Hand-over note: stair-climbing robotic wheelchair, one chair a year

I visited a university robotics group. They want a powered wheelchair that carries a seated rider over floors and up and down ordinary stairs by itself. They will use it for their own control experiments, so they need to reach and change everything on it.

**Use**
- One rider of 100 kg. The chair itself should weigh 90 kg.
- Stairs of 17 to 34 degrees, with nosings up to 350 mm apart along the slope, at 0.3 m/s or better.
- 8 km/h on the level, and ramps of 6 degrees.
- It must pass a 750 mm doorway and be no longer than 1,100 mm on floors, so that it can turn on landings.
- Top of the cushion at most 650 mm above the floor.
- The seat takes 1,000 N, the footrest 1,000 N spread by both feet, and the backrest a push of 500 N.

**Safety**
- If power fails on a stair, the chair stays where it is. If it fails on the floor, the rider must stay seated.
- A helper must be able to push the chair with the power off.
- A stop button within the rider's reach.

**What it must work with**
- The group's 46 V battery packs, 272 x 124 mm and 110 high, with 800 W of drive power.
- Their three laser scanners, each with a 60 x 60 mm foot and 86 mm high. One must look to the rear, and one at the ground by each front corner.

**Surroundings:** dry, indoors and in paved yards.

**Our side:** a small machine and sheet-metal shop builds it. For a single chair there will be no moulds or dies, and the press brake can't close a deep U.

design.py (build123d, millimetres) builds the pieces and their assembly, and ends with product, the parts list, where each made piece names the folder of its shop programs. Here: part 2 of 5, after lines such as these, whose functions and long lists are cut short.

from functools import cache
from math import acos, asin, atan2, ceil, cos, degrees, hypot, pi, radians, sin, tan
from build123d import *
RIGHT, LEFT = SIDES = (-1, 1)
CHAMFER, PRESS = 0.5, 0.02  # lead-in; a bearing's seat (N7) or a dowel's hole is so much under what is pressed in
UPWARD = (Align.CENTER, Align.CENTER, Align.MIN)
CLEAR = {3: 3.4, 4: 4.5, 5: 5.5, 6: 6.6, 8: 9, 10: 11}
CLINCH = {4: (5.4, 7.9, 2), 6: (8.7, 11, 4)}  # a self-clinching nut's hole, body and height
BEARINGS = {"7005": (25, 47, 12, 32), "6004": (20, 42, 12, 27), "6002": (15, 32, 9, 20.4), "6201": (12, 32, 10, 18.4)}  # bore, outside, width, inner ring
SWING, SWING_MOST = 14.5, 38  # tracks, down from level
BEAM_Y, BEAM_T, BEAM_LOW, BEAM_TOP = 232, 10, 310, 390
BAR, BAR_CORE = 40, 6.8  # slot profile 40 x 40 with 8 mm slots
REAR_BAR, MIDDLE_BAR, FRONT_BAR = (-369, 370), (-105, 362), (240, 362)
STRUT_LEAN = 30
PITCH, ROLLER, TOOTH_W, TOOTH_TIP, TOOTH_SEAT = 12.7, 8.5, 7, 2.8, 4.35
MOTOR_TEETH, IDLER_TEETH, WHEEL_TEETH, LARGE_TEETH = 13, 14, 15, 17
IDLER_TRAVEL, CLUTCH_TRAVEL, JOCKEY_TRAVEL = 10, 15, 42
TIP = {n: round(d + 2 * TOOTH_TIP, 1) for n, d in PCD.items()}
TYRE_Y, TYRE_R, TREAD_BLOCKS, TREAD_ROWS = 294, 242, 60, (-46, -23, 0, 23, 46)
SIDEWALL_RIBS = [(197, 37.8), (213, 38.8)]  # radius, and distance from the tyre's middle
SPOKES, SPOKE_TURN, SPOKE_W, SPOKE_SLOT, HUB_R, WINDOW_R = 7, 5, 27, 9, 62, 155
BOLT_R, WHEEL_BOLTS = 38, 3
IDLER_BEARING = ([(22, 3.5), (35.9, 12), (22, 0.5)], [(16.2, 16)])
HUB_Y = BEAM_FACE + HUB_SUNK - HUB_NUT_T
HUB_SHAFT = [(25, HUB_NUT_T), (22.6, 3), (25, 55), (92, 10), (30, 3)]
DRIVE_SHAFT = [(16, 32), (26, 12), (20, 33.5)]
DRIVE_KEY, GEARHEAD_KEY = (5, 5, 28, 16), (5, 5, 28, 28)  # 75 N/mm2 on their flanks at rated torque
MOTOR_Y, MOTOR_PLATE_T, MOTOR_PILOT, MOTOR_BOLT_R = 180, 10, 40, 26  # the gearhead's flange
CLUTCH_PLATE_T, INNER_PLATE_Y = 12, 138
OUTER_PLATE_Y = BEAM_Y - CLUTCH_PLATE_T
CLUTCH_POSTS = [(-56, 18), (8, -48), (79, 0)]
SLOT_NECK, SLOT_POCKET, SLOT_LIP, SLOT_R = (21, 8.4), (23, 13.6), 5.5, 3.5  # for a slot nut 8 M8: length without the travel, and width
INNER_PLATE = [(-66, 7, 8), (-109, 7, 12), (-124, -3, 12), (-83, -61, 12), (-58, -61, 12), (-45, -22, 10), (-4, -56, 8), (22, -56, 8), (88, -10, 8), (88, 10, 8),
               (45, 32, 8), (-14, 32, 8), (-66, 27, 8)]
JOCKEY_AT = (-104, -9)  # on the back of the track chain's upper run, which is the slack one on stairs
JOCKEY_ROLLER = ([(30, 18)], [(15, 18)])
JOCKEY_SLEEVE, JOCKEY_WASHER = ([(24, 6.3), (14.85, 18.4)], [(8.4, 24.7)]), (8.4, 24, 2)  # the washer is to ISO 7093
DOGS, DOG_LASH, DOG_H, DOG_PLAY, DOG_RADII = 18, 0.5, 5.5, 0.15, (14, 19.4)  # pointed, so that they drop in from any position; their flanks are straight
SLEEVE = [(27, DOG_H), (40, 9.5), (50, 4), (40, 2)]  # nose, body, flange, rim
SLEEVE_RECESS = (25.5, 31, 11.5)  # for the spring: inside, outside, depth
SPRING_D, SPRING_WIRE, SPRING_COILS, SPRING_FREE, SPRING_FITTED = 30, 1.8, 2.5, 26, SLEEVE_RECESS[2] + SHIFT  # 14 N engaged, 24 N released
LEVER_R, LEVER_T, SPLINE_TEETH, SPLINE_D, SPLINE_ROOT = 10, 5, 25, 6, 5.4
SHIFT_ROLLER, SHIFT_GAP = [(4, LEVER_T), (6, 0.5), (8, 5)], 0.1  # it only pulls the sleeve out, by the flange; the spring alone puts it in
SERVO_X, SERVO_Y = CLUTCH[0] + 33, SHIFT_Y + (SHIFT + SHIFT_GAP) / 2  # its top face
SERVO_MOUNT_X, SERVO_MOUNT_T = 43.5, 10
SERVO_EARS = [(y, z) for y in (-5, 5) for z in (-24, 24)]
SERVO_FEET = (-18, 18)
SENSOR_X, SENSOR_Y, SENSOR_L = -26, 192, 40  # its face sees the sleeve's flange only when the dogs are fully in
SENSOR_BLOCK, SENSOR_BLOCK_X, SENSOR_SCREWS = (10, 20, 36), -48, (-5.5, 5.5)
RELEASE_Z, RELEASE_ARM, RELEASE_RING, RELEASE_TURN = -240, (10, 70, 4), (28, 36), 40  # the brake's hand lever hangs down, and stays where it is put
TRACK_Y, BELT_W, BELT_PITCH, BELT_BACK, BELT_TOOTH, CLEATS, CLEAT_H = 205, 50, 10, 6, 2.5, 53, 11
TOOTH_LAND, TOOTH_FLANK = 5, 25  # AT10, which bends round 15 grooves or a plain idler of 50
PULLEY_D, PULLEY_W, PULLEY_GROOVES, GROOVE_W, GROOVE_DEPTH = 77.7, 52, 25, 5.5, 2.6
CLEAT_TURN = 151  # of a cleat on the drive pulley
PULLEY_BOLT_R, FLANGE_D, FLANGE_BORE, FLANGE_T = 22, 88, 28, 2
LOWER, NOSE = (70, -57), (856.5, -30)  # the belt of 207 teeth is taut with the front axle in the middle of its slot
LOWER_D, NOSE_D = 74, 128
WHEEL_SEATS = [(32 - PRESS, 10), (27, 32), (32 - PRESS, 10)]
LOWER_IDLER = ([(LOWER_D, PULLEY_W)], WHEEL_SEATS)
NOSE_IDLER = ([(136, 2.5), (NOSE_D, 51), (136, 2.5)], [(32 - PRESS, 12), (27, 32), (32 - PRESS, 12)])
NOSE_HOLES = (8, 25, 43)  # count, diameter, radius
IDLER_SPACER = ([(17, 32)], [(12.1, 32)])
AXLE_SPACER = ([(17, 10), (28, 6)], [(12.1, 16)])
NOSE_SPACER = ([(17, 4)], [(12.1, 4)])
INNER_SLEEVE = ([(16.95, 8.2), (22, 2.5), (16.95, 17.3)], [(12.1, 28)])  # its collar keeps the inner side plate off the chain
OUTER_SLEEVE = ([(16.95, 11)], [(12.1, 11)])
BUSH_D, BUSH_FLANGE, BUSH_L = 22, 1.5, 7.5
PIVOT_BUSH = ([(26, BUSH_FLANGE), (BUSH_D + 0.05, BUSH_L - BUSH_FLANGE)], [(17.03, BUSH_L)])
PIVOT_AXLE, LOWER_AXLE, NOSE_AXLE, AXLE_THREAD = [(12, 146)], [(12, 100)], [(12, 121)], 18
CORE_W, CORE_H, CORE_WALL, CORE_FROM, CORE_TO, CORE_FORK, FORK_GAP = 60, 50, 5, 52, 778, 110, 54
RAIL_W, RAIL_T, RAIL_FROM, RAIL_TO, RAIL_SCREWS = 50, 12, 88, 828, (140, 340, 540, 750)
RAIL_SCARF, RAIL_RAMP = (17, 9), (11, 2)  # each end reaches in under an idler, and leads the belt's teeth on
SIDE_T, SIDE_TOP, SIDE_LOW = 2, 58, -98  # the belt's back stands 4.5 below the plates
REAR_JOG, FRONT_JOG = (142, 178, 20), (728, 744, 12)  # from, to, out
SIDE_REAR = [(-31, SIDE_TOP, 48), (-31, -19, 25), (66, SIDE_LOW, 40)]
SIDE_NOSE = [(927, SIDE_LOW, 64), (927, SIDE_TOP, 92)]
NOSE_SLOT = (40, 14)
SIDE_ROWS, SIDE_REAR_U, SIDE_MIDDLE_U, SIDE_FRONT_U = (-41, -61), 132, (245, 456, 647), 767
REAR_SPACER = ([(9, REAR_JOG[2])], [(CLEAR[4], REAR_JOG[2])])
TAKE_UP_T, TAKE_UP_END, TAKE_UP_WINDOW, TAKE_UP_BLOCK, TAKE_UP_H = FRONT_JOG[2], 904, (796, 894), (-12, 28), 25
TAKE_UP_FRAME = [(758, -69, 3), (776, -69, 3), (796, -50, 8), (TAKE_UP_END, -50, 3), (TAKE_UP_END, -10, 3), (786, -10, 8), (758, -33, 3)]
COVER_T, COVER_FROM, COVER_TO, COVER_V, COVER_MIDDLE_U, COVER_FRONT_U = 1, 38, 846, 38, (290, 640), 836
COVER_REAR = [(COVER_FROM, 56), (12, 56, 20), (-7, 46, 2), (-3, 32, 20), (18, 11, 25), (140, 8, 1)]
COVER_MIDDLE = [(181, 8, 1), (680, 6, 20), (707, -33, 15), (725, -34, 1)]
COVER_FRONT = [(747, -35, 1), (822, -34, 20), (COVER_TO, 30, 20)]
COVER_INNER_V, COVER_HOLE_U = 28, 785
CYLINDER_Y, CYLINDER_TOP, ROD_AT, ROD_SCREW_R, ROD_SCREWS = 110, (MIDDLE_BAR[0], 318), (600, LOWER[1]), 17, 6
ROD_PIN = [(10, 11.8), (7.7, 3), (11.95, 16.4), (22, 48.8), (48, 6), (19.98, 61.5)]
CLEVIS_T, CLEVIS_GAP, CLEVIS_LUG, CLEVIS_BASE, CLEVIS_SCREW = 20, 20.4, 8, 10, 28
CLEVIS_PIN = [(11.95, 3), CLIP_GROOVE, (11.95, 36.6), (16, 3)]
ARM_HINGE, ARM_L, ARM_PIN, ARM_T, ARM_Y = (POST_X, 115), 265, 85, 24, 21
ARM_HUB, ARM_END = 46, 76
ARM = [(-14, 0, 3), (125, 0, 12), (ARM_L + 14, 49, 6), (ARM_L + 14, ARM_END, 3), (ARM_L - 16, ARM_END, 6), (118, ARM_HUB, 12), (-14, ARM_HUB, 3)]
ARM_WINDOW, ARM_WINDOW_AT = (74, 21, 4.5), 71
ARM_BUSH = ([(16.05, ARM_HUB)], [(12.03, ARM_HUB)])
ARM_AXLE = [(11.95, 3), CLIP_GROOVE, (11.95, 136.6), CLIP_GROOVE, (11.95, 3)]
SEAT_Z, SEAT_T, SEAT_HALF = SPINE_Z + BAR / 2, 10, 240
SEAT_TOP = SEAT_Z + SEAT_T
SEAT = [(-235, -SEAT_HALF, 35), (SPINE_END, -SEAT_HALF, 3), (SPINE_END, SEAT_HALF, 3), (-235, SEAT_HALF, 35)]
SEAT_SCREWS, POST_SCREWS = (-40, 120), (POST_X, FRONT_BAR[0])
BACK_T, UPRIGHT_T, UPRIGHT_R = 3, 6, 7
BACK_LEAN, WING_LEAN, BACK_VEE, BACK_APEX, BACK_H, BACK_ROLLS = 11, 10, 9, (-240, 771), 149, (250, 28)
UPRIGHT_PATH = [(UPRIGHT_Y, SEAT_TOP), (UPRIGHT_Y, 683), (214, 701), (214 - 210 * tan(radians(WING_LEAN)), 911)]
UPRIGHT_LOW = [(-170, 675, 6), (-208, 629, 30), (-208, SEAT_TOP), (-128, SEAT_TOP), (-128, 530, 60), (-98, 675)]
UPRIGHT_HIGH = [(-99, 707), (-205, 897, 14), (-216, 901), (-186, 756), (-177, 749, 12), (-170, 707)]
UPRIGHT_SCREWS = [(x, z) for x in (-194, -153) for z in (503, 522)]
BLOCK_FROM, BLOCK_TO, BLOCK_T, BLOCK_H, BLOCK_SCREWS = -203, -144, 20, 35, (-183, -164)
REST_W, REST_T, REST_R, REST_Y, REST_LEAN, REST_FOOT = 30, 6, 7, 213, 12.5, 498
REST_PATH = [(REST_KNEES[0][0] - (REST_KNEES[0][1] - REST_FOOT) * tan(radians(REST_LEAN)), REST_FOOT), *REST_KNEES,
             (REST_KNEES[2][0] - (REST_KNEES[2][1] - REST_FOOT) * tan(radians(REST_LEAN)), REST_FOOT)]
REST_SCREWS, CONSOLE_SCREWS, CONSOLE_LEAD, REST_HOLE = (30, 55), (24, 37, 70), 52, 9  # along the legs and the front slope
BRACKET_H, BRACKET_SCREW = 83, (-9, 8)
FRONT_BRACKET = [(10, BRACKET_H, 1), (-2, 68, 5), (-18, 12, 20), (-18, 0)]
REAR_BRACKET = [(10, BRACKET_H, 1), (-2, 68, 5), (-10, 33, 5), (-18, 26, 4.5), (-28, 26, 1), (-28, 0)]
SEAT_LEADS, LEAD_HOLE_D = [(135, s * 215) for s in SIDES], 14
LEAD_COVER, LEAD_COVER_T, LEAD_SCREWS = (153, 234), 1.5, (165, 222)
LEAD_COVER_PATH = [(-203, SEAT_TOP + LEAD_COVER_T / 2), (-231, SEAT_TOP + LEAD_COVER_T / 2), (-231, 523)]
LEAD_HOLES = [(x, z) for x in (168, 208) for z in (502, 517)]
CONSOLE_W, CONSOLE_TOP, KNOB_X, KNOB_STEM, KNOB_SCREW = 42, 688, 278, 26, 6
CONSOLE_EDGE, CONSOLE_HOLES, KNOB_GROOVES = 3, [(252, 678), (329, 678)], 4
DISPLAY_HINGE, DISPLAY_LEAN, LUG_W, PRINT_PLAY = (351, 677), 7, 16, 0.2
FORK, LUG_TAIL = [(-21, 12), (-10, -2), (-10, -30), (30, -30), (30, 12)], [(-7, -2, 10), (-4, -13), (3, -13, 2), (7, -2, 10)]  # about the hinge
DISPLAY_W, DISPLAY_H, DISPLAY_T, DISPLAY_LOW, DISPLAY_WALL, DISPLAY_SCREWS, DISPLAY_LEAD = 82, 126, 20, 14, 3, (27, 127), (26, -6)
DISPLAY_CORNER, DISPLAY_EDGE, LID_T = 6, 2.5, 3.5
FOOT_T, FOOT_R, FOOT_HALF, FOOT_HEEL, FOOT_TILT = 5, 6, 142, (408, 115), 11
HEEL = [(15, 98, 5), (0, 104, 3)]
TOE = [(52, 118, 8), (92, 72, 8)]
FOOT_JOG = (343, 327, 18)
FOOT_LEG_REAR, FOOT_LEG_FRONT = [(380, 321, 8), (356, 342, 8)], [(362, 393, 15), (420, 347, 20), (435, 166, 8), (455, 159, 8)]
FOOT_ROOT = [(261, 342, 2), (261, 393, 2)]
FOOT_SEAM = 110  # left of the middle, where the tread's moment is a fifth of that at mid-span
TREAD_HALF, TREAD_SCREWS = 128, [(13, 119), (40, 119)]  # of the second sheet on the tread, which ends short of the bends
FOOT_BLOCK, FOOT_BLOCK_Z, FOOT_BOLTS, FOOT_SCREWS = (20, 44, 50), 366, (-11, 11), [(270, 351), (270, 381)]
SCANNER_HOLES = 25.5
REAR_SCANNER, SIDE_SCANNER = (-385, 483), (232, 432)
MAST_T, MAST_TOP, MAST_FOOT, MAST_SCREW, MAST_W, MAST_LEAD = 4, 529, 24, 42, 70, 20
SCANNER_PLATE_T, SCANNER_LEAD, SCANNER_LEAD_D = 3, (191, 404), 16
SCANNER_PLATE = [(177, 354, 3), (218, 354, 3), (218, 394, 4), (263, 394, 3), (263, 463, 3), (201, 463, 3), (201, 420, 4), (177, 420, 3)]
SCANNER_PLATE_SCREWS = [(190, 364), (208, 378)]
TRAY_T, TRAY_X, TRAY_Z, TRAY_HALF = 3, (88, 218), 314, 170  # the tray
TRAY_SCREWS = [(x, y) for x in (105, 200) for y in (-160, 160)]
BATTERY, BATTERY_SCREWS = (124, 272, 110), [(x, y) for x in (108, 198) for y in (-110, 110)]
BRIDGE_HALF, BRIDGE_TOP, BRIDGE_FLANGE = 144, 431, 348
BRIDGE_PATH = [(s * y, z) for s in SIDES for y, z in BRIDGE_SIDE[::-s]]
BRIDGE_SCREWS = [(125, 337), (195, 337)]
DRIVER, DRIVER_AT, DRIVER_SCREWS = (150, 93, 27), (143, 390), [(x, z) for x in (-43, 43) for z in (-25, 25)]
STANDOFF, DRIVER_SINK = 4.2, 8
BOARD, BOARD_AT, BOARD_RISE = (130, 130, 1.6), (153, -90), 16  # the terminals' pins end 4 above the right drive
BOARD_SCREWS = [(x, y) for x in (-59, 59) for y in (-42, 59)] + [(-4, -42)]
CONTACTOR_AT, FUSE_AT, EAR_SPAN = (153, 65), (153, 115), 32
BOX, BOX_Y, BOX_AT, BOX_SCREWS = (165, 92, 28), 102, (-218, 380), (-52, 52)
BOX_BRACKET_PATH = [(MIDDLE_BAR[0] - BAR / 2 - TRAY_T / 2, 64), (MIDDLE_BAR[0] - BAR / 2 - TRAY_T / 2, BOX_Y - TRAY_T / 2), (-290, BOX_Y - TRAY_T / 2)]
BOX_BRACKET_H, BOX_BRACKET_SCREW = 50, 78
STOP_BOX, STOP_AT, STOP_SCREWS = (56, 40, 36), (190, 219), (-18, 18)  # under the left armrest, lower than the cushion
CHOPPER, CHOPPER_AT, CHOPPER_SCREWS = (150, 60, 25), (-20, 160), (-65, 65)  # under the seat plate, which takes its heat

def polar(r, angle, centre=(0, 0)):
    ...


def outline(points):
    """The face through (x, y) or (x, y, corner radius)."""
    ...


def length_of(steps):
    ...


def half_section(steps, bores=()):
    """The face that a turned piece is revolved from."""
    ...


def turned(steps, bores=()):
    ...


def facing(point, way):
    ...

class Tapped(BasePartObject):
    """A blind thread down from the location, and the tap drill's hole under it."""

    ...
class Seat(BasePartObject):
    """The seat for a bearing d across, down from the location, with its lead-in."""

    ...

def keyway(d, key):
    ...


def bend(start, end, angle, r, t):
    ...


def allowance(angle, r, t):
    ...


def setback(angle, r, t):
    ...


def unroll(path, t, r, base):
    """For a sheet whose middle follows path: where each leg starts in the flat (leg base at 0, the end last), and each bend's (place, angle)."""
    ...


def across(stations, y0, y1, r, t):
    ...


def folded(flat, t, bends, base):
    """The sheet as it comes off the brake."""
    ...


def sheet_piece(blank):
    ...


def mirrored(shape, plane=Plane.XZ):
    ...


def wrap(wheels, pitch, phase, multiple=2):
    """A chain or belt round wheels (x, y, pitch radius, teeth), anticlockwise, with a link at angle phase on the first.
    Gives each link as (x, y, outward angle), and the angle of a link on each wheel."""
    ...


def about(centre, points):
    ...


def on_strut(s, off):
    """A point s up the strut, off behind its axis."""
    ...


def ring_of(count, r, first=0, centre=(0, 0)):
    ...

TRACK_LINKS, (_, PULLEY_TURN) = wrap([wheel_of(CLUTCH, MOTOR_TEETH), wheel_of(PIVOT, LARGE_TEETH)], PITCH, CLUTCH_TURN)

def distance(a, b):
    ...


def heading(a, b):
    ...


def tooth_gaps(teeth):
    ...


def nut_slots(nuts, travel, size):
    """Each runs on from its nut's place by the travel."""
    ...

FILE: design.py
def make_right_inner_clutch_plate():
    with BuildPart() as piece:
        extrude(outline(INNER_PLATE), CLUTCH_PLATE_T)
        Hole(27 / 2)
        with Locations((0, 0, CLUTCH_PLATE_T)):
            Seat(*BEARINGS["6002"][1:3])
        with Locations(*CLUTCH_POSTS):
            Hole(CLEAR[6] / 2)
        with Locations(*[(SERVO_MOUNT_X + SERVO_MOUNT_T / 2, y) for y in SERVO_FEET]):
            Hole(CLEAR[5] / 2)
        extrude(nut_slots([JOCKEY_AT], JOCKEY_TRAVEL, SLOT_NECK), CLUTCH_PLATE_T, mode=Mode.SUBTRACT)
        extrude(nut_slots([JOCKEY_AT], JOCKEY_TRAVEL, SLOT_POCKET), CLUTCH_PLATE_T - SLOT_LIP, mode=Mode.SUBTRACT)
    return piece.part


def make_left_inner_clutch_plate():
    return mirrored(make_right_inner_clutch_plate())


def make_jockey_roller():
    return turned(*JOCKEY_ROLLER)


def make_jockey_sleeve():
    return turned(*JOCKEY_SLEEVE)


def make_servo_mount():  # a fork for a standard 40 x 20 servo
    reach = SERVO_Y - INNER_PLATE_Y - CLUTCH_PLATE_T
    fork = [(0, -29), (reach + 9, -29, 2), (reach + 9, -20.5), (reach - 14, -20.5, 4.5), (reach - 14, 20.5, 4.5), (reach + 9, 20.5), (reach + 9, 29, 2), (0, 29)]
    with BuildPart() as piece:
        extrude(outline(fork), SERVO_MOUNT_T)
        with Locations(*about((reach, 0), SERVO_EARS)):
            Hole(3 / 2)
        with Locations(*[facing((0, y, SERVO_MOUNT_T / 2), (-1, 0, 0)) for y in SERVO_FEET]):
            Tapped(5, 10)
    return piece.part


def spline(play=0):
    """A standard servo's output: 25 teeth."""
    return [polar((SPLINE_ROOT if k % 2 else SPLINE_D) / 2 + play, k * 180 / SPLINE_TEETH) for k in range(2 * SPLINE_TEETH)]


def make_shift_lever():  # broached for the servo's spline
    with BuildPart() as piece:
        with BuildSketch():
            SlotCenterPoint((LEVER_R / 2, 0), (LEVER_R, 0), 11)
            add(outline(spline(PRESS)), mode=Mode.SUBTRACT)
        extrude(amount=LEVER_T)
        with Locations((LEVER_R, 0)):
            Hole(SHIFT_ROLLER[0][0] / 2)
    return piece.part


def make_clutch_spring():
    with BuildPart() as piece:
        Cylinder(SPRING_D / 2, SPRING_FITTED, align=UPWARD)
        Hole(SPRING_D / 2 - SPRING_WIRE)
    return piece.part


def make_sensor_block():  # M8 x 1 for the sensor
    with BuildPart() as piece:
        Box(*SENSOR_BLOCK, align=UPWARD)
        with Locations(facing((0, 0, OUTER_PLATE_Y - SENSOR_Y), (1, 0, 0))):
            Hole(8 / 2)
        with Locations(*[facing((0, y, 0), (0, 0, -1)) for y in SENSOR_SCREWS]):
            Tapped(4, 11)
    return piece.part


# ---------------------------------------------------------------- track unit

def side_blank(inner):
    """A side plate, joggled out at both ends; X is u on its middle part."""
    path = [(0, REAR_JOG[2]), (REAR_JOG[0], REAR_JOG[2]), (REAR_JOG[1], 0), (FRONT_JOG[0], 0), (FRONT_JOG[1], FRONT_JOG[2]), (NOSE[0], FRONT_JOG[2])]
    starts, stations = unroll(path, SIDE_T, SIDE_T, 2)
    rear, front = starts[0] + REAR_JOG[1], starts[4] + REAR_JOG[1] - FRONT_JOG[1]
    with BuildSketch() as flat:
        add(outline([(u + rear, v, r) for u, v, r in SIDE_REAR] + [(u + front, v, r) for u, v, r in SIDE_NOSE]))
        with Locations((NOSE[0] + front, NOSE[1])):
            SlotOverall(*NOSE_SLOT, mode=Mode.SUBTRACT)
        screws = [(u, v) for u in (SIDE_REAR_U + rear, *SIDE_MIDDLE_U, SIDE_FRONT_U + front) for v in SIDE_ROWS]
        with Locations(*screws, *(ring_of(ROD_SCREWS, ROD_SCREW_R, 90, ROD_AT) if inner else [])):
            Circle(CLEAR[4] / 2, mode=Mode.SUBTRACT)
        if inner:
            with Locations(ROD_AT):
                Circle(20.5 / 2, mode=Mode.SUBTRACT)
    return flat.sketch, SIDE_T, across([(x + REAR_JOG[1], a) for x, a in stations], SIDE_LOW, SIDE_TOP, SIDE_T, SIDE_T), (400, 0)

def side_plate(inner):
    with BuildPart() as piece:
        add(folded(*side_blank(inner)))
        Hole(BUSH_D / 2)
        with Locations(*[(u, COVER_V) for u in (*COVER_MIDDLE_U, COVER_FRONT_U)]):
            Hole(CLINCH[4][0] / 2)
    return piece.part


def make_right_outer_side_plate():
    return side_plate(False)


def make_left_outer_side_plate():
    return mirrored(side_plate(False))


def make_left_inner_side_plate():
    return side_plate(True)


def make_right_inner_side_plate():
    return mirrored(side_plate(True))


def cover_blank():
    """The top, with a flap down each straight part of the side plates, except the inner one's rear; Y is outward."""
    t, gap = COVER_T, allowance(90, COVER_T, COVER_T)
    middle = CORE_W / 2 + SIDE_T - t
    rear, front = middle + REAR_JOG[2], middle + FRONT_JOG[2]

    def flap(edge, points, way=1):
        return [(u, way * (edge + gap + SIDE_TOP - v), *r) for u, v, *r in points]

    u1, u2, u3, u4 = COVER_REAR[-1][0], COVER_MIDDLE[0][0], COVER_MIDDLE[-1][0], COVER_FRONT[0][0]
    outer = [*flap(rear, COVER_REAR), (u1, rear - 1), (u2 - 2, middle - 1.5), (u2, middle - 1.5), *flap(middle, COVER_MIDDLE), (u3, middle - 1.5), (u3 + 2, middle - 1.5),
             (u4, front - 1), *flap(front, COVER_FRONT)]
    inner = [*flap(front, [(COVER_TO, COVER_INNER_V, 3), (u4, COVER_INNER_V, 3)], -1), (u4, 1 - front), (u3 + 2, 1.5 - middle), (u3, 1.5 - middle),
             *flap(middle, [(u3, COVER_INNER_V, 3), (u2, COVER_INNER_V, 3)], -1), (u2, 2 - middle), (COVER_FROM, 2 - middle)]
    with BuildSketch() as flat:
        add(outline(outer + inner))
        for way in SIDES:
            with Locations(*flap(middle, [(u, COVER_V) for u in COVER_MIDDLE_U], way), *flap(front, [(COVER_FRONT_U, COVER_V)], way)):
                Circle(CLEAR[4] / 2, mode=Mode.SUBTRACT)
        with Locations(*flap(front, [(COVER_HOLE_U, COVER_V)])):
            Circle(CLEAR[3] / 2, mode=Mode.SUBTRACT)
    lines = [(u4, COVER_TO, -front), (u2, u3, -middle), (COVER_FROM, u1, rear), (u4, COVER_TO, front), (u2, u3, middle)]
    return flat.sketch, t, [bend((a - 0.5, y + y / abs(y) * gap / 2), (b + 0.5, y + y / abs(y) * gap / 2), -90, t, t) for a, b, y in lines], (400, 0)


def make_left_track_cover():
    return sheet_piece(cover_blank())


def make_right_track_cover():
    return mirrored(make_left_track_cover())


def core_fork():
    with BuildSketch() as fork:
        RectangleRounded(2 * CORE_FORK, FORK_GAP, 5.5)
    return fork.sketch


def make_track_core():
    """A box tube; its side walls run on as a fork for the lower idler."""
    with BuildPart() as piece:
        with BuildSketch(Plane.YZ.offset(CORE_FROM)):
            Rectangle(CORE_W, CORE_H)
            Rectangle(CORE_W - 2 * CORE_WALL, CORE_H - 2 * CORE_WALL, mode=Mode.SUBTRACT)
        extrude(amount=CORE_TO - CORE_FROM)
        extrude(core_fork(), CORE_H, both=True, mode=Mode.SUBTRACT)
        side_screws = [(u, v) for u in (SIDE_REAR_U, *SIDE_MIDDLE_U, SIDE_FRONT_U) for v in SIDE_ROWS] + ring_of(ROD_SCREWS, ROD_SCREW_R, 90, ROD_AT)
        for d, points in ((12.1, [LOWER]), (20, [ROD_AT]), (4, side_screws)):
            with Locations(*[facing((u, 0, v - LOWER[1]), (0, 1, 0)) for u, v in points]):
                Hole(d / 2)
        with Locations(*[(u, 0, -CORE_H / 2) for u in RAIL_SCREWS]):
            Hole(4 / 2, CORE_WALL)
    return piece.part


def rail_profile():
    """Y runs down from the core."""
    end = [(RAIL_SCARF[0], 0), (0, RAIL_SCARF[1]), (0, RAIL_T - RAIL_RAMP[1]), (RAIL_RAMP[0], RAIL_T)]
    return outline([(RAIL_FROM + u, v) for u, v in end] + [(RAIL_TO - u, v) for u, v in end[::-1]])


def make_slide_rail():
    with BuildPart() as piece:
        extrude(Plane.XZ * rail_profile(), RAIL_W / 2, both=True)
        with Locations(*[(u, 0, RAIL_T) for u in RAIL_SCREWS]):
            CounterSinkHole(CLEAR[4] / 2, 10 / 2, counter_sink_angle=90)
    return piece.part


def belt_tooth(tip, width, root):
    """A tooth or groove on X, from its narrow end at tip out to root."""
    wide = width / 2 + (root - tip) * tan(radians(TOOTH_FLANK))
    return outline([(tip, -width / 2), (root, -wide), (root, wide), (tip, width / 2)])


def pulley_section():
    with BuildSketch() as section:
        Circle(PULLEY_D / 2)
        with PolarLocations(0, PULLEY_GROOVES):
            add(belt_tooth(PULLEY_D / 2 - GROOVE_DEPTH, GROOVE_W, PULLEY_D / 2), mode=Mode.SUBTRACT)
    return section.sketch


def make_drive_pulley():  # from toothed bar for an AT10 belt
    with BuildPart() as piece:
        extrude(pulley_section(), PULLEY_W)
        Hole(WHEEL_SEATS[1][0] / 2)
        with Locations((0, 0, PULLEY_W), Rot(180, 0, 0)):
            Seat(*BEARINGS["6201"][1:3])
        with Locations(*[facing((*at, z), (0, 0, way)) for at in ring_of(4, PULLEY_BOLT_R) for z, way in ((0, -1), (PULLEY_W, 1))]):
            Tapped(5, 14)
    return piece.part


def make_pulley_flange():
    with BuildPart() as piece:
        with BuildSketch():
            Circle(FLANGE_D / 2)
            Circle(FLANGE_BORE / 2, mode=Mode.SUBTRACT)
            with PolarLocations(PULLEY_BOLT_R, 4):
                Circle(CLEAR[5] / 2, mode=Mode.SUBTRACT)
        extrude(amount=FLANGE_T)
    return piece.part


def make_lower_idler():
    return turned(*LOWER_IDLER)


def make_front_idler():
    count, d, r = NOSE_HOLES
    with BuildPart() as piece:
        revolve(half_section(*NOSE_IDLER), Axis.Z)
        with PolarLocations(r, count):
            Hole(d / 2)
    return piece.part


def make_idler_spacer():
    return turned(*IDLER_SPACER)


def make_axle_spacer():
    return turned(*AXLE_SPACER)


def make_inner_sleeve():
    return turned(*INNER_SLEEVE)


def make_outer_sleeve():
    return turned(*OUTER_SLEEVE)


def make_pivot_bush():
    return turned(*PIVOT_BUSH)


def make_rear_spacer():
    return turned(*REAR_SPACER)


def make_nose_spacer():
    return turned(*NOSE_SPACER)


def take_up_outline():
    with BuildSketch() as frame:
        add(outline(TAKE_UP_FRAME))
        with Locations((sum(TAKE_UP_WINDOW) / 2, NOSE[1])):
            RectangleRounded(TAKE_UP_WINDOW[1] - TAKE_UP_WINDOW[0], TAKE_UP_H + 0.6, 2, mode=Mode.SUBTRACT)
    return frame.sketch


def make_take_up_frame():
    with BuildPart() as piece:
        extrude(take_up_outline(), TAKE_UP_T)
        with Locations(*[(SIDE_FRONT_U, v) for v in SIDE_ROWS]):
            Hole(CLEAR[4] / 2)
        with Locations(facing((TAKE_UP_END, NOSE[1], TAKE_UP_T / 2), (1, 0, 0))):
            Hole(CLEAR[6] / 2, TAKE_UP_END - TAKE_UP_WINDOW[1])
    return piece.part


def make_take_up_block():
    with BuildPart() as piece:
        with Locations((sum(TAKE_UP_BLOCK) / 2, 0)):
            Box(TAKE_UP_BLOCK[1] - TAKE_UP_BLOCK[0], TAKE_UP_H, TAKE_UP_T, align=UPWARD)
        Hole(12.1 / 2)
        with Locations(facing((TAKE_UP_BLOCK[1], 0, TAKE_UP_T / 2), (1, 0, 0))):
            Tapped(6, 17)
    return piece.part


def make_pivot_axle():  # M12 at both ends, like the two below; the nuts take 35 N m, as much as the sleeves and spacers bear
    return turned(PIVOT_AXLE)


def make_lower_axle():
    return turned(LOWER_AXLE)


def make_front_axle():
    return turned(NOSE_AXLE)


def make_rod_pin():  # through both walls of the core; M10 for the rod end's nut
    with BuildPart() as piece:
        revolve(half_section(ROD_PIN), Axis.Z)
        with PolarLocations(ROD_SCREW_R, ROD_SCREWS):
            Hole(CLEAR[4] / 2)
    return piece.part


def make_cylinder_clevis():
    drop, inside = MIDDLE_BAR[1] - BAR / 2 - CYLINDER_TOP[1], CLEVIS_GAP / 2
    half = [(CLEVIS_SCREW + 9, 0), (CLEVIS_SCREW + 9, -CLEVIS_BASE, 1), (inside + CLEVIS_LUG, -CLEVIS_BASE, 2.75), (inside + CLEVIS_LUG, -drop - 11, 1),
            (inside, -drop - 11, 1), (inside, -CLEVIS_BASE + 1, 2.75)]
    with BuildPart() as piece:
        extrude(outline(half + [(-x, *rest) for x, *rest in half[::-1]]), CLEVIS_T / 2, both=True)
        with Locations(facing((0, -drop, 0), (1, 0, 0))):
            Hole(12 / 2)
        with Locations(*[facing((s * CLEVIS_SCREW, 0, 0), (0, 1, 0)) for s in SIDES]):
            Hole(CLEAR[8] / 2)
    return piece.part


def make_clevis_pin():
    return turned(CLEVIS_PIN)


# ---------------------------------------------------------------- supports

def make_support_arm():
    """Cranked outward along Y; turned over, it serves the other side."""
    with BuildPart() as piece:
        with BuildSketch():
            add(outline(ARM))
            with Locations((ARM_WINDOW_AT, ARM_HUB / 2)):
                RectangleRounded(*ARM_WINDOW, mode=Mode.SUBTRACT)
        extrude(amount=ARM_T / 2, both=True)
        for x, d in ((0, 16), (ARM_PIN, 10 - PRESS)):
            with Locations(facing((x, 0, 0), (0, 1, 0))):
                Hole(d / 2)
        with Locations(facing((ARM_L, ARM_END, 0), (0, 1, 0))):
            Tapped(10, 18)
    return piece.part


def make_arm_bush():
    return turned(*ARM_BUSH)


def make_arm_axle():
    return turned(ARM_AXLE)


# ---------------------------------------------------------------- seat

def bracket_foot(leg):
    """Where an armrest bracket's face meets the seat plate."""
    return REST_PATH[leg][0] - REST_T / 2 / cos(radians(REST_LEAN)) - (REST_FOOT - SEAT_TOP) * tan(radians(REST_LEAN))


BLOCK_BOLTS = [(x, s * (SEAT_HALF - UPRIGHT_T - BLOCK_T / 2)) for s in SIDES for x in BLOCK_SCREWS]
BRACKET_BOLTS = [(bracket_foot(leg) + BRACKET_SCREW[0], s * REST_Y + k * BRACKET_SCREW[1]) for s in SIDES for leg in (0, -1) for k in SIDES]
LEAD_BOLTS = [(x, LEAD_COVER_PATH[0][0] - 10) for x in LEAD_SCREWS]
STOP_BOLTS = about(STOP_AT, [(x, 0) for x in STOP_SCREWS])
CHOPPER_BOLTS = about(CHOPPER_AT, [(x, 0) for x in CHOPPER_SCREWS])


def make_seat_plate():
    with BuildPart() as piece:
        extrude(outline(SEAT), SEAT_T)
        with Locations(*[(x, 0, SEAT_T) for x in SEAT_SCREWS + POST_SCREWS]):
            CounterSinkHole(CLEAR[8] / 2, 18 / 2, counter_sink_angle=90)
        with Locations(*[(*at, SEAT_T) for at in CHOPPER_BOLTS]):
            CounterSinkHole(CLEAR[4] / 2, 9 / 2, counter_sink_angle=90)
        for d, points in ((CLEAR[8], BLOCK_BOLTS), (CLEAR[6], BRACKET_BOLTS), (CLEAR[4], STOP_BOLTS), (4, LEAD_BOLTS), (LEAD_HOLE_D, SEAT_LEADS)):
            with Locations(*points):
                Hole(d / 2)
    return piece.part


def upright_blank():
    """X runs up the upright, Y is forward."""
    starts, stations = unroll(UPRIGHT_PATH, UPRIGHT_T, UPRIGHT_R, 0)
    low = [(z - SEAT_TOP, x, *r) for x, z, *r in UPRIGHT_LOW]
    high = [(starts[2] + (z - UPRIGHT_PATH[2][1]) / cos(radians(WING_LEAN)), x, *r) for x, z, *r in UPRIGHT_HIGH]
    with BuildSketch() as flat:
        add(outline(low + high))
        with Locations(*[(z - SEAT_TOP, x) for x, z in UPRIGHT_SCREWS]):
            Circle(CLEAR[6] / 2, mode=Mode.SUBTRACT)
    return flat.sketch, UPRIGHT_T, across(stations, UPRIGHT_LOW[0][0] - 5, UPRIGHT_LOW[-1][0] + 5, UPRIGHT_R, UPRIGHT_T), (50, -170)


def make_right_upright():
    return sheet_piece(upright_blank())


def make_left_upright():
    return mirrored(make_right_upright())


def back_layout():
    """The shell's left half lies in a plane that leans back and opens in a vee; its wing lies on the inside of the upright.
    Gives that plane, the wing's bend line in the flat (a point, a direction) and its angle."""
    rise = Vector(-sin(radians(BACK_LEAN)), 0, cos(radians(BACK_LEAN)))
    side = Vector(0, 1, 0) * cos(radians(BACK_VEE)) + Vector(0, 1, 0).cross(rise) * sin(radians(BACK_VEE))
    normal, inward = side.cross(rise), Vector(0, -cos(radians(WING_LEAN)), -sin(radians(WING_LEAN)))
    apex, wing = Vector(BACK_APEX[0], 0, BACK_APEX[1]), Vector(0, *UPRIGHT_PATH[2]) + inward * (UPRIGHT_T + BACK_T) / 2
    shift = setback(2 * BACK_VEE, BACK_ROLLS[0], BACK_T) - allowance(2 * BACK_VEE, BACK_ROLLS[0], BACK_T) / 2
    angle, edge = degrees(acos(normal.dot(inward))), inward.cross(normal).normalized()
    along = Vector(edge.dot(side), edge.dot(rise))
    corner = Vector((wing - apex).dot(inward) / side.dot(inward) - shift, 0)
    middle = corner + Vector(along.Y, -along.X) * (allowance(angle, BACK_ROLLS[1], BACK_T) / 2 - setback(angle, BACK_ROLLS[1], BACK_T))
    return Plane(apex + side * shift - normal * (BACK_T / 2), x_dir=side, z_dir=normal), middle, along, angle


def back_blank():
    _, middle, along, angle = back_layout()
    tip = middle + Vector(along.Y, -along.X) * (allowance(angle, BACK_ROLLS[1], BACK_T) / 2 + 14)
    half = [(60, 0, 200), (*tuple(tip - along * 31)[:2], 3), (*tuple(tip + along * 112)[:2], 3), (60, BACK_H, 200)]
    lines = [[(s * p.X, p.Y) for p in (middle - along * 60, middle + along * 170)] for s in SIDES]
    bends = [bend((0, -1), (0, BACK_H + 1), 2 * BACK_VEE, BACK_ROLLS[0], BACK_T)] + [bend(*line, angle, BACK_ROLLS[1], BACK_T) for line in lines]
    return outline(half + [(-x, *rest) for x, *rest in half[::-1]]), BACK_T, bends, (100, 70)


def make_back_shell():
    return sheet_piece(back_blank())


def make_upright_block():
    with BuildPart() as piece:
        with Locations(((BLOCK_FROM + BLOCK_TO) / 2, 0)):
            Box(BLOCK_TO - BLOCK_FROM, BLOCK_T, BLOCK_H, align=UPWARD)
        with Locations(*[facing((x, 0, z - SEAT_TOP), (0, 1, 0)) for x, z in UPRIGHT_SCREWS]):
            Hole(6 / 2)
        with Locations(*[facing((x, 0, 0), (0, 0, -1)) for x in BLOCK_SCREWS]):
            Tapped(8, 17)
    return piece.part


def armrest_blank():
    starts, stations = unroll(REST_PATH, REST_T, REST_R, 1)
    with BuildSketch() as flat:
        with Locations(((starts[0] + starts[-1]) / 2, 0)):
            RectangleRounded(starts[-1] - starts[0], REST_W, 2)
        legs = [starts[0] + s for s in REST_SCREWS] + [starts[-1] - s for s in REST_SCREWS]
        for d, places in ((CLEAR[5], legs), (5, [starts[2] + s for s in CONSOLE_SCREWS]), (REST_HOLE, [starts[2] + CONSOLE_LEAD])):
            with Locations(*[(x, 0) for x in places]):
                Circle(d / 2, mode=Mode.SUBTRACT)
    return flat.sketch, REST_T, across(stations, -REST_W / 2, REST_W / 2, REST_R, REST_T), (100, 0)


def make_armrest():
    return sheet_piece(armrest_blank())


def armrest_bracket(back):
    lean = 90 - REST_LEAN
    foot = (REST_FOOT - SEAT_TOP) / sin(radians(lean)) + REST_T / 2 * tan(radians(REST_LEAN))
    with BuildPart() as piece:
        extrude(outline([(0, 0), (BRACKET_H * tan(radians(REST_LEAN)), BRACKET_H, 1), *back]), REST_W / 2, both=True)
        with Locations(*[facing((*polar(foot + s, lean), 0), (*polar(1, -REST_LEAN), 0)) for s in REST_SCREWS]):
            Hole(5 / 2)
        with Locations(*[facing((BRACKET_SCREW[0], 0, s * BRACKET_SCREW[1]), (0, -1, 0)) for s in SIDES]):
            Tapped(6, 12)
    return piece.part


def make_front_bracket():
    return armrest_bracket(FRONT_BRACKET)


def make_rear_bracket():
    return armrest_bracket(REAR_BRACKET)


def lead_cover_blank():
    starts, stations = unroll(LEAD_COVER_PATH, LEAD_COVER_T, LEAD_COVER_T, 0)
    with BuildSketch() as flat:
        with Locations((starts[-1] / 2, sum(LEAD_COVER) / 2)):
            RectangleRounded(starts[-1], LEAD_COVER[1] - LEAD_COVER[0], 1)
        with Locations(*[(LEAD_COVER_PATH[0][0] - y, x) for x, y in LEAD_BOLTS]):
            Circle(CLEAR[4] / 2, mode=Mode.SUBTRACT)
        with Locations(*[(starts[-1] - LEAD_COVER_PATH[-1][1] + z, x) for x, z in LEAD_HOLES]):
            Circle(2.5 / 2, mode=Mode.SUBTRACT)
    return flat.sketch, LEAD_COVER_T, across([(x, -a) for x, a in stations], *LEAD_COVER, LEAD_COVER_T, LEAD_COVER_T), (5, 190)


def make_lead_cover():
    return sheet_piece(lead_cover_blank())


SLOPE = heading(REST_PATH[2], REST_PATH[3])


def on_slope(s, side=1):
    """A point on the upper (1) or lower (-1) face of the armrest's front slope."""
    return polar(side * REST_T / 2, SLOPE + 90, polar(s, SLOPE, REST_PATH[2]))


def make_console():
    root = (on_slope(0)[1] - CONSOLE_TOP) / -sin(radians(SLOPE))
    nose = DISPLAY_HINGE[0] + 10
    with BuildPart() as piece:
        extrude(outline([on_slope(root), on_slope(85), (nose, 668, 8), (nose, CONSOLE_TOP, 8)]), CONSOLE_W / 2, both=True)
        fillet([e for e in piece.edges().filter_by(Plane.XY) if e.distance_to((*on_slope(40), e.center().Z)) > 1e-3], CONSOLE_EDGE)
        with Locations(*[facing((*at, CONSOLE_W / 2), (0, 0, 1)) for at in CONSOLE_HOLES]):
            Hole(2.5 / 2, 5)
        extrude(outline(about(DISPLAY_HINGE, FORK)), LUG_W / 2, both=True, mode=Mode.SUBTRACT)
        with Locations(DISPLAY_HINGE):
            Hole(CLEAR[4] / 2)
        with Locations(facing((KNOB_X, CONSOLE_TOP, 0), (0, 1, 0))):
            Hole(KNOB_STEM / 2 + 0.2, 25)
        with Locations((KNOB_X, CONSOLE_TOP - 15, -CONSOLE_W / 2)):
            Hole(7 / 2, CONSOLE_W / 2)
        with Locations(facing((KNOB_X, CONSOLE_TOP - KNOB_SCREW, -CONSOLE_W / 2), (0, 0, -1))):
            Hole(5 / 2, CONSOLE_W / 2)
        for s, d, depth in (*((s, 5, 9) for s in CONSOLE_SCREWS), (CONSOLE_LEAD, REST_HOLE, 18), (CONSOLE_LEAD, REST_HOLE + 4, 1.4)):
            with Locations(facing((*on_slope(s), 0), (*polar(1, SLOPE - 90), 0))):
                Hole(d / 2, depth)
    return piece.part


def make_display_case():
    """About its hinge: X is lateral, Y up, Z forward; the screen looks along -Z."""
    middle, face = (0, DISPLAY_LOW + DISPLAY_H / 2), 4 - DISPLAY_T
    with BuildPart() as piece:
        with BuildSketch(Plane.XY.offset(face)):
            with Locations(middle):
                RectangleRounded(DISPLAY_W, DISPLAY_H, DISPLAY_CORNER)
        extrude(amount=DISPLAY_T)
        fillet(piece.faces().sort_by(Axis.Z)[0].edges(), DISPLAY_EDGE)
        extrude(Plane.ZY * outline([(face, DISPLAY_LOW + 1), *LUG_TAIL, (4, DISPLAY_LOW + 1)]), LUG_W / 2, both=True)
        with BuildSketch(Plane.XY.offset(face + DISPLAY_WALL)):
            with Locations(middle):
                RectangleRounded(DISPLAY_W - 2 * DISPLAY_WALL, DISPLAY_H - 2 * DISPLAY_WALL, 2)
        extrude(amount=DISPLAY_T, mode=Mode.SUBTRACT)
        with BuildSketch():
            with Locations(middle):
                Rectangle(DISPLAY_W - 16, DISPLAY_H - 20)
        extrude(amount=face, mode=Mode.SUBTRACT)
        with Locations(facing((0, 0, 0), (1, 0, 0))):
            Hole(CLEAR[4] / 2)
        with Locations(*[facing((0, y, -2), (1, 0, 0)) for y in DISPLAY_SCREWS]):
            Hole(CLEAR[3] / 2)
        with Locations(facing((DISPLAY_LEAD[0], DISPLAY_LOW, DISPLAY_LEAD[1]), (0, -1, 0))):
            Hole(6 / 2, DISPLAY_WALL + 1)
    return piece.part


def make_display_lid():
    """Its four posts press the screen into the case and take the screws."""
    middle, reach = (0, DISPLAY_LOW + DISPLAY_H / 2), DISPLAY_W / 2 - DISPLAY_WALL - PRINT_PLAY
    with BuildPart() as piece:
        with BuildSketch(Plane.XY.offset(4 + PRINT_PLAY)):
            with Locations(middle):
                RectangleRounded(DISPLAY_W, DISPLAY_H, DISPLAY_CORNER)
        extrude(amount=LID_T)
        chamfer(piece.faces().sort_by(Axis.Z)[-1].edges(), DISPLAY_EDGE)
        with Locations(*[(s * (reach - 5), y, -6.8) for s in SIDES for y in DISPLAY_SCREWS]):
            Box(10, 10, 11, align=UPWARD)
        with Locations(*[facing((0, y, -2), (1, 0, 0)) for y in DISPLAY_SCREWS]):
            Hole(2.3 / 2)
    return piece.part


def footrest_blank(seam):
    """The left hanger, with the tread as far as seam. X runs forward along the tread from its heel; the hanger folds up and is joggled out to its root."""
    t, r = FOOT_T, FOOT_R
    edge = FOOT_HALF - r - t
    starts, stations = unroll([(0, 0), (20, 0), (20 + FOOT_JOG[0] - FOOT_JOG[1], -FOOT_JOG[2]), (100, -FOOT_JOG[2])], t, r, 0)
    extra = starts[2] - 20 - FOOT_JOG[0] + FOOT_JOG[1]

    def laid(x, z, *radius):
        a, b = polar(distance(FOOT_HEEL, (x, z)), heading(FOOT_HEEL, (x, z)) - FOOT_TILT)
        return (a, edge + allowance(90, r, t) + b - r - t, *radius)

    shin = edge + allowance(90, r, t) + 2
    hanger = [(0, shin), *[laid(*p) for p in FOOT_LEG_REAR], *[laid(x - extra, *p) for x, *p in FOOT_ROOT], *[laid(*p) for p in FOOT_LEG_FRONT], (TOE[0][0], shin)]
    with BuildSketch() as flat:
        half = HEEL + hanger + TOE
        add(outline(half + [(x, -y, *rest) for x, y, *rest in half[::-1]]))
        split(bisect_by=Plane((0, seam, 0), z_dir=(0, 1, 0)))
        with Locations(*TREAD_SCREWS):
            Circle(4 / 2, mode=Mode.SUBTRACT)
        with Locations(*[laid(x - extra, z) for x, z in FOOT_SCREWS]):
            Circle(CLEAR[8] / 2, mode=Mode.SUBTRACT)
    bends = [bend(*[laid(FOOT_JOG[0] + 20 - x, z) for z in (FOOT_ROOT[0][1] - 1, FOOT_ROOT[1][1] + 1)], angle, r, t) for x, angle in stations[::-1]]
    middle = edge + allowance(90, r, t) / 2
    return flat.sketch, t, bends + [bend((-1, middle), (TOE[0][0] + 1, middle), 90, r, t)], (30, FOOT_SEAM + 10)


def make_left_footrest():  # two pieces, butt-welded beside the left hanger: the brake can't close so deep a U
    return sheet_piece(footrest_blank(FOOT_SEAM))


def make_right_footrest():
    return mirrored(sheet_piece(footrest_blank(-FOOT_SEAM)))


def make_tread_plate():  # it shares the load of a foot with the tread under it
    half = HEEL + [(0, TREAD_HALF, 3), (TOE[0][0], TREAD_HALF, 3)] + TOE
    with BuildPart() as piece:
        extrude(outline(half + [(x, -y, r) for x, y, r in half[::-1]]), FOOT_T)
        with Locations(*[(x, s * y, FOOT_T) for x, y in TREAD_SCREWS for s in SIDES]):
            CounterSinkHole(CLEAR[4] / 2, 9 / 2, counter_sink_angle=90)
    return piece.part


def make_footrest_block():
    with BuildPart() as piece:
        Box(*FOOT_BLOCK)
        with Locations(*[facing((0, y, FRONT_BAR[1] - FOOT_BLOCK_Z), (1, 0, 0)) for y in FOOT_BOLTS]):
            Hole(CLEAR[8] / 2)
        with Locations(*[facing((0, FOOT_BLOCK[1] / 2, z - FOOT_BLOCK_Z), (0, 1, 0)) for _, z in FOOT_SCREWS]):
            Tapped(8, 18)
    return piece.part


# ---------------------------------------------------------------- mounts for the electrics

MAST_X = REAR_SCANNER[0] + 30 + MAST_T / 2
MAST_KNEE = (MAST_X - on_strut(0, (BAR + MAST_T) / 2)[0]) / sin(radians(STRUT_LEAN))
MAST_PATH = [(MAST_X, MAST_TOP), on_strut(MAST_KNEE, (BAR + MAST_T) / 2), on_strut(MAST_FOOT, (BAR + MAST_T) / 2)]
MAST_SCREWS = [(s * SCANNER_HOLES, REAR_SCANNER[1] + 26) for s in SIDES]


def mast_blank():
    starts, stations = unroll(MAST_PATH, MAST_T, MAST_T, 0)
    half = [(0, MAST_W / 2, 3), (60, MAST_W / 2, 10), (80, BAR / 2, 10), (starts[-1], BAR / 2, 3)]
    with BuildSketch() as flat:
        add(outline(half + [(x, -y, r) for x, y, r in half[::-1]]))
        with Locations(*[(MAST_TOP - z, y) for y, z in MAST_SCREWS]):
            Circle(CLEAR[3] / 2, mode=Mode.SUBTRACT)
        with Locations((starts[1] + MAST_KNEE - MAST_SCREW, 0)):
            Circle(CLEAR[8] / 2, mode=Mode.SUBTRACT)
        with Locations((MAST_LEAD, 0)):
            Circle(12 / 2, mode=Mode.SUBTRACT)
    return flat.sketch, MAST_T, across(stations, -BAR / 2, BAR / 2, MAST_T, MAST_T), (40, 0)


def make_scanner_mast():
    return sheet_piece(mast_blank())


SIDE_SCANNER_SCREWS = [(SIDE_SCANNER[0] + s * SCANNER_HOLES, SIDE_SCANNER[1]) for s in SIDES]

def make_scanner_plate():
    with BuildPart() as piece:
        extrude(outline(SCANNER_PLATE), SCANNER_PLATE_T)
        for d, points in ((CLEAR[6], SCANNER_PLATE_SCREWS), (CLEAR[3], SIDE_SCANNER_SCREWS), (SCANNER_LEAD_D, [SCANNER_LEAD])):
            with Locations(*points):
                Hole(d / 2)
    return piece.part


def make_battery_tray():
    with BuildPart() as piece:
        with BuildSketch():
            with Locations((sum(TRAY_X) / 2, 0)):
                RectangleRounded(TRAY_X[1] - TRAY_X[0], 2 * TRAY_HALF, 3)
        extrude(amount=TRAY_T)
        with Locations(*TRAY_SCREWS, *BATTERY_SCREWS):
            Hole(CLEAR[6] / 2)
    return piece.part


def bridge_blank():
    """A hoop over the battery, from beam to beam: X is y from the start of its top, Y is -x."""
    starts, stations = unroll(BRIDGE_PATH, TRAY_T, TRAY_T, 3)
    with BuildSketch() as flat:
        with Locations(((starts[0] + starts[-1]) / 2, -sum(TRAY_X) / 2)):
            RectangleRounded(starts[-1] - starts[0], TRAY_X[1] - TRAY_X[0], 3)
    return flat.sketch, TRAY_T, across(stations, -TRAY_X[1], -TRAY_X[0], TRAY_T, TRAY_T), (100, -150)


EAR_SCREWS = [(x + s * EAR_SPAN, y) for x, y in (CONTACTOR_AT, FUSE_AT) for s in SIDES]


def make_electronics_bridge():
    with BuildPart() as piece:
        add(folded(*bridge_blank()))
        for d, points in ((CLINCH[4][0], EAR_SCREWS), (STANDOFF, about(BOARD_AT, BOARD_SCREWS)), (CLINCH[6][0], TRAY_SCREWS)):
            with Locations(*[(y - BRIDGE_PATH[3][0], -x) for x, y in points]):
                Hole(d / 2)
        with Locations(*[facing((0, -x, z - BRIDGE_TOP + TRAY_T), (1, 0, 0)) for x, z in about(DRIVER_AT, DRIVER_SCREWS)]):
            Hole(CLINCH[4][0] / 2)
        with Locations(*[facing((s * BEAM_Y - BRIDGE_PATH[3][0], -x, z - BRIDGE_TOP + TRAY_T), (s, 0, 0)) for s in SIDES for x, z in BRIDGE_SCREWS]):
            Hole(CLINCH[6][0] / 2, TRAY_T)
    return piece.part


def box_bracket_blank():
    starts, stations = unroll(BOX_BRACKET_PATH, TRAY_T, TRAY_T, 1)
    with BuildSketch() as flat:
        with Locations(((starts[0] + starts[-1]) / 2, 0)):
            RectangleRounded(starts[-1] - starts[0], BOX_BRACKET_H, 3)
        with Locations((starts[0] + BOX_BRACKET_SCREW - BOX_BRACKET_PATH[0][1], 0)):
            Circle(CLEAR[8] / 2, mode=Mode.SUBTRACT)
        with Locations(*[(BOX_BRACKET_PATH[1][0] - BOX_AT[0] - x, 0) for x in BOX_SCREWS]):
            Circle(CLEAR[4] / 2, mode=Mode.SUBTRACT)
    return flat.sketch, TRAY_T, across(stations, -BOX_BRACKET_H / 2, BOX_BRACKET_H / 2, TRAY_T, TRAY_T), (80, 0)


def make_box_bracket():
    return sheet_piece(box_bracket_blank())


def make_interface_board():
    with BuildPart() as piece:
        Box(*BOARD, align=UPWARD)
        with Locations(*BOARD_SCREWS):
            Hole(3.2 / 2)
    return piece.part


# ---------------------------------------------------------------- bought units

def make_tyre():
    """80/80-14 with a block tread; Z is its axis."""
    crown, shoulder = TYRE_R - 4, (217, 37.5)
    bulge = (shoulder[1] ** 2 + (crown - shoulder[0]) ** 2) / (2 * (crown - shoulder[0]))
    with BuildPart() as piece:
        with BuildSketch(Plane.XZ):
            with BuildLine():
                for s in SIDES:
                    Polyline((212, s * 28), (192, s * 21), (177.8, s * 20), (177.8, s * 28), (191, s * 28), (191, s * 34), (194, s * 37))
                    ThreePointArc((194, s * 37), (206, s * 40), (shoulder[0], s * shoulder[1]))
                    ThreePointArc((shoulder[0], s * shoulder[1]), *(polar(bulge, s * a, (crown - bulge, 0)) for a in (30, 3)))
                ThreePointArc((212, -28), (crown - 7, 0), (212, 28))
                Line(*(polar(bulge, s * 3, (crown - bulge, 0)) for s in SIDES))
            make_face()
        revolve(axis=Axis.Z)
        for r, z in SIDEWALL_RIBS:
            with Locations((0, 0, -z), (0, 0, z)):
                Torus(r, 1.2)
        blocks = []
        for row, middle in enumerate(TREAD_ROWS):
            foot, top = ([polar(r, middle + a, (crown - bulge, 0)) for a in (-9, 0, 9)] for r in (bulge - 2, bulge + TYRE_R - crown))
            face = Face(Wire([Edge.make_line(foot[0], top[0]), Edge.make_three_point_arc(*top), Edge.make_line(top[2], foot[2]), Edge.make_line(foot[2], foot[0])]))
            block = Solid.revolve(Plane.XZ * face, 0.78 * 360 / TREAD_BLOCKS, Axis.Z)
            blocks += [Rot(0, 0, (k + 0.1 + row % 2 * 0.5) * 360 / TREAD_BLOCKS) * block for k in range(TREAD_BLOCKS)]
        add(blocks, clean=False)
    return piece.part


RIM_FACE = HUB_Y + length_of(HUB_SHAFT[:-1]) - TYRE_Y  # where it bears on the hub


def make_rim():
    """14 inch, seven twin spokes; Z is outward."""
    face = RIM_FACE + 10
    section = [(0, RIM_FACE + 3.2), (15.05, RIM_FACE + 3.2), (15.05, RIM_FACE), (166, RIM_FACE, 3), (166, -14, 3), (173, -22, 3), (173, -33, 3), (190.5, -33, 2),
               (190.5, -28), (177.8, -28), (177.8, -19),
               (170, -12), (170, 12), (177.8, 19), (177.8, 28), (190.5, 28), (190.5, 35, 3), (183, 35, 3), (179, 31, 3), (171, 31, 2), (168, face, 2), (16.5, face),
               (16, face + 0.8), (0, face + 0.8)]
    with BuildSketch() as windows:
        Circle(WINDOW_R)
        Circle(HUB_R, mode=Mode.SUBTRACT)
        with PolarLocations(WINDOW_R * 0.7, SPOKES, SPOKE_TURN):
            Rectangle(WINDOW_R * 0.8, SPOKE_W, mode=Mode.SUBTRACT)
        fillet([v for v in windows.vertices() if any(e.geom_type == GeomType.LINE and e.distance_to(v) < 0.01 for e in windows.edges())], 7)
        with PolarLocations((WINDOW_R + HUB_R) / 2, SPOKES, SPOKE_TURN):
            SlotOverall(WINDOW_R - HUB_R - 2, SPOKE_SLOT)
    with BuildPart() as piece:
        revolve(Plane.XZ * outline(section), Axis.Z)
        extrude(windows.sketch, face + 1, mode=Mode.SUBTRACT)
        chamfer([e for w in piece.faces().filter_by(Plane.XY).filter_by_position(Axis.Z, face, face)[0].inner_wires() if len(w.edges()) > 1 for e in w.edges()], 1.5)
        with Locations(*[(*at, face) for at in ring_of(WHEEL_BOLTS, BOLT_R)]):
            CounterBoreHole(CLEAR[8] / 2, 9.5, 3)
    return piece.part


def chain(links):
    """Roller chain through its pins, about Z = 0."""
    solids = []
    for k, (a, b) in enumerate(zip(links, links[1:] + links[:1])):
        span, level = distance(a, b), 5.4 if k % 2 else 3.9
        ends = [polar(5.9, 70), polar(5.9, -70), polar(5.9, -110, (span, 0)), polar(5.9, 110, (span, 0))]
        mids = [(-5.9, 0), (span / 2, -4.6), (span + 5.9, 0), (span / 2, 4.6)]
        plate = Face(Wire([Edge.make_three_point_arc(ends[j], mids[j], ends[(j + 1) % 4]) for j in range(4)]))
        here = Location((a[0], a[1], 0), (0, 0, heading(a, b)))
        solids += [here * Solid.extrude(Pos(0, 0, s * level) * plate, (0, 0, s * 1.5)) for s in SIDES]
        solids += [Pos(a[0], a[1], -half) * Solid.make_cylinder(d / 2, 2 * half) for d, half in ((ROLLER, 3.9), (4.45, 8.2))]
    with BuildPart() as piece:
        add(solids, clean=False)
    return piece.part


CORD = BELT_PITCH * PULLEY_GROOVES / (2 * pi) - PULLEY_D / 2
BELT_WHEELS = [(0, 0, PULLEY_D / 2 + CORD), (*LOWER, LOWER_D / 2 + BELT_TOOTH + CORD), (*NOSE, NOSE_D / 2 + BELT_TOOTH + CORD)]


def along_belt(pitch, phase):
    return wrap([(x, y, r, 2 * pi * r / pitch) for x, y, r in BELT_WHEELS], pitch, phase, 1)[0]


BELT_TEETH = along_belt(BELT_PITCH, PULLEY_TURN + SWING)


def make_track_belt():
    """Toothed inside, with cleats outside."""
    cord, wheels = CORD, BELT_WHEELS

    def band(more):
        pairs = list(zip(wheels, wheels[1:] + wheels[:1]))
        outs = [heading(a, b) - degrees(acos((a[2] - b[2]) / distance(a, b))) for a, b in pairs]
        edges = []
        for k, (a, b) in enumerate(pairs):
            sweep = (outs[k] - outs[k - 1]) % 360
            edges += [Edge.make_three_point_arc(*(polar(a[2] - cord + more, outs[k] - sweep * f, a) for f in (1, 0.5, 0))),
                      Edge.make_line(polar(a[2] - cord + more, outs[k], a), polar(b[2] - cord + more, outs[k], b))]
        return Face(Wire(edges))

    back = BELT_BACK - cord
    tooth = belt_tooth(-cord - BELT_TOOTH, TOOTH_LAND, 0)
    cleat = outline([(back - 2.5, -12), (back + 3, -8), (back + CLEAT_H, -4), (back + CLEAT_H, 4), (back + 3, 8), (back - 2.5, 12)])
    with BuildPart() as piece:
        with BuildSketch():
            add(band(BELT_BACK))
            add(band(0), mode=Mode.SUBTRACT)
            for shape, spots in ((tooth, BELT_TEETH), (cleat, along_belt(len(BELT_TEETH) * BELT_PITCH / CLEATS, CLEAT_TURN))):
                add([Location((x, y, 0), (0, 0, angle)) * shape for x, y, angle in spots])
        extrude(amount=BELT_W / 2, both=True)
    return piece.part


def make_idler_sprocket():
    with BuildPart() as piece:
        revolve(half_section([(44, 2.5), (TIP[IDLER_TEETH], TOOTH_W), (44, 2.5)], [(36, 12)]), Axis.Z)
        extrude(tooth_gaps(IDLER_TEETH), 12, mode=Mode.SUBTRACT)
    return piece.part


def make_idler_bearing():
    return turned(*IDLER_BEARING)


def make_gearhead():
    """Z = 0 is the flange; the gearmotor's parts lie behind one another along -Z."""
    with BuildPart() as piece:
        revolve(Pos(0, 0, -88) * half_section([(62, 88), (MOTOR_PILOT, 3)], [(8.1, 58), (20.1, 33)]), Axis.Z)
        with Locations(*ring_of(4, MOTOR_BOLT_R, 45)):
            Hole(6 / 2, 12)
    return piece.part


def make_gearhead_shaft():
    with BuildPart() as piece:
        revolve(Pos(0, 0, -30) * half_section([(20, 42), DRIVE_SHAFT[0]]), Axis.Z)
        extrude(keyway(DRIVE_SHAFT[0][0], GEARHEAD_KEY), GEARHEAD_KEY[1])
    return piece.part


def make_motor():
    with BuildPart() as piece:
        revolve(Pos(0, 0, -218) * half_section([(60, 130)], [(8.1, 14), (29, 102), (8.1, 14)]), Axis.Z)
        with Locations((0, 32, -200)):
            Box(28, 14, 30)
    return piece.part


def make_rotor():
    with BuildPart() as piece:
        revolve(Pos(0, 0, -260) * half_section([(8, 56.1), (28, 101.8), (8, 71.6)]), Axis.Z)
    return piece.part


def make_brake():
    """Its release lever turns in a slot."""
    width, length, thick = RELEASE_ARM
    slot = [polar(width / 2, RELEASE_TURN), polar(width / 2, 180), (-width / 2, -length), polar(length, RELEASE_TURN - 90, polar(width / 2, RELEASE_TURN))]
    with BuildPart() as piece:
        revolve(Pos(0, 0, -245) * half_section([(56, 27)], [(8.1, 27)]), Axis.Z)
        with BuildSketch(Plane.XY.offset(RELEASE_Z - 0.1)):
            add(outline(slot))
            Circle(RELEASE_RING[1] / 2 + 0.1)
            Circle(RELEASE_RING[0] / 2 - 0.05, mode=Mode.SUBTRACT)
        extrude(amount=thick + 0.2, mode=Mode.SUBTRACT)
    return piece.part


def make_release_lever():
    """Its cam ring lifts the brake's armature, so that the chair can be pushed."""
    width, length, thick = RELEASE_ARM
    with BuildPart() as piece:
        with BuildSketch(Plane.XY.offset(RELEASE_Z)):
            SlotCenterPoint((0, -length / 2), (0, 0), width)
            Circle(RELEASE_RING[1] / 2)
            Circle(RELEASE_RING[0] / 2, mode=Mode.SUBTRACT)
        extrude(amount=thick)
    return piece.part


def make_encoder():
    with BuildPart() as piece:
        revolve(Pos(0, 0, -265) * half_section([(50, 20)]), Axis.Z)
        with Locations((0, 0, -245)):
            Hole(8.1 / 2, 16)
        with Locations((0, 27, -255)):
            Box(20, 10, 10)
    return piece.part


def dogs(first):
    """Standing on Z = 0, each with a roof of 45 degrees."""
    top, sections = DOG_H - DOG_PLAY, []
    for r in DOG_RADII:
        w = r * tan(radians(90 / DOGS - DOG_LASH))
        sections.append(Wire.make_polygon([(r, -w, 0), (r, w, 0), (r, w, top - w), (r, 0, top), (r, -w, top - w)]))
    dog = Solid.make_loft(sections, True)
    return [Rot(0, 0, first + k * 360 / DOGS) * dog for k in range(DOGS)]


def make_clutch_hub():
    """The clutch's free half; Z = 0 is the root of the dogs."""
    with BuildPart() as piece:
        revolve(Pos(0, 0, -22) * half_section([(29.98, 16), (40, 6)], [(19, 22)]), Axis.Z)
        extrude(keyway(30, (8, 7, 14, -14)), 7)
        add(dogs(0))
    return piece.part


def make_clutch_sleeve():
    inside, outside, depth = SLEEVE_RECESS
    with BuildPart() as piece:
        revolve(half_section(SLEEVE, [(17.1, length_of(SLEEVE))]), Axis.Z)
        add([Pos(0, 0, DOG_H) * Rot(180, 0, 0) * dog for dog in dogs(180 / DOGS)])
        with BuildSketch(Plane.XY.offset(length_of(SLEEVE))):
            Circle(outside / 2)
            Circle(inside / 2, mode=Mode.SUBTRACT)
        extrude(amount=-depth, mode=Mode.SUBTRACT)
        Box(10.8, 5.1, 60, align=(Align.MIN, Align.CENTER, Align.CENTER), mode=Mode.SUBTRACT)
    return piece.part


def make_shift_pin():  # a cam follower, whose outer ring turns on its stud
    return turned(SHIFT_ROLLER)


def make_clutch_sensor():
    return turned([(8, SENSOR_L)])
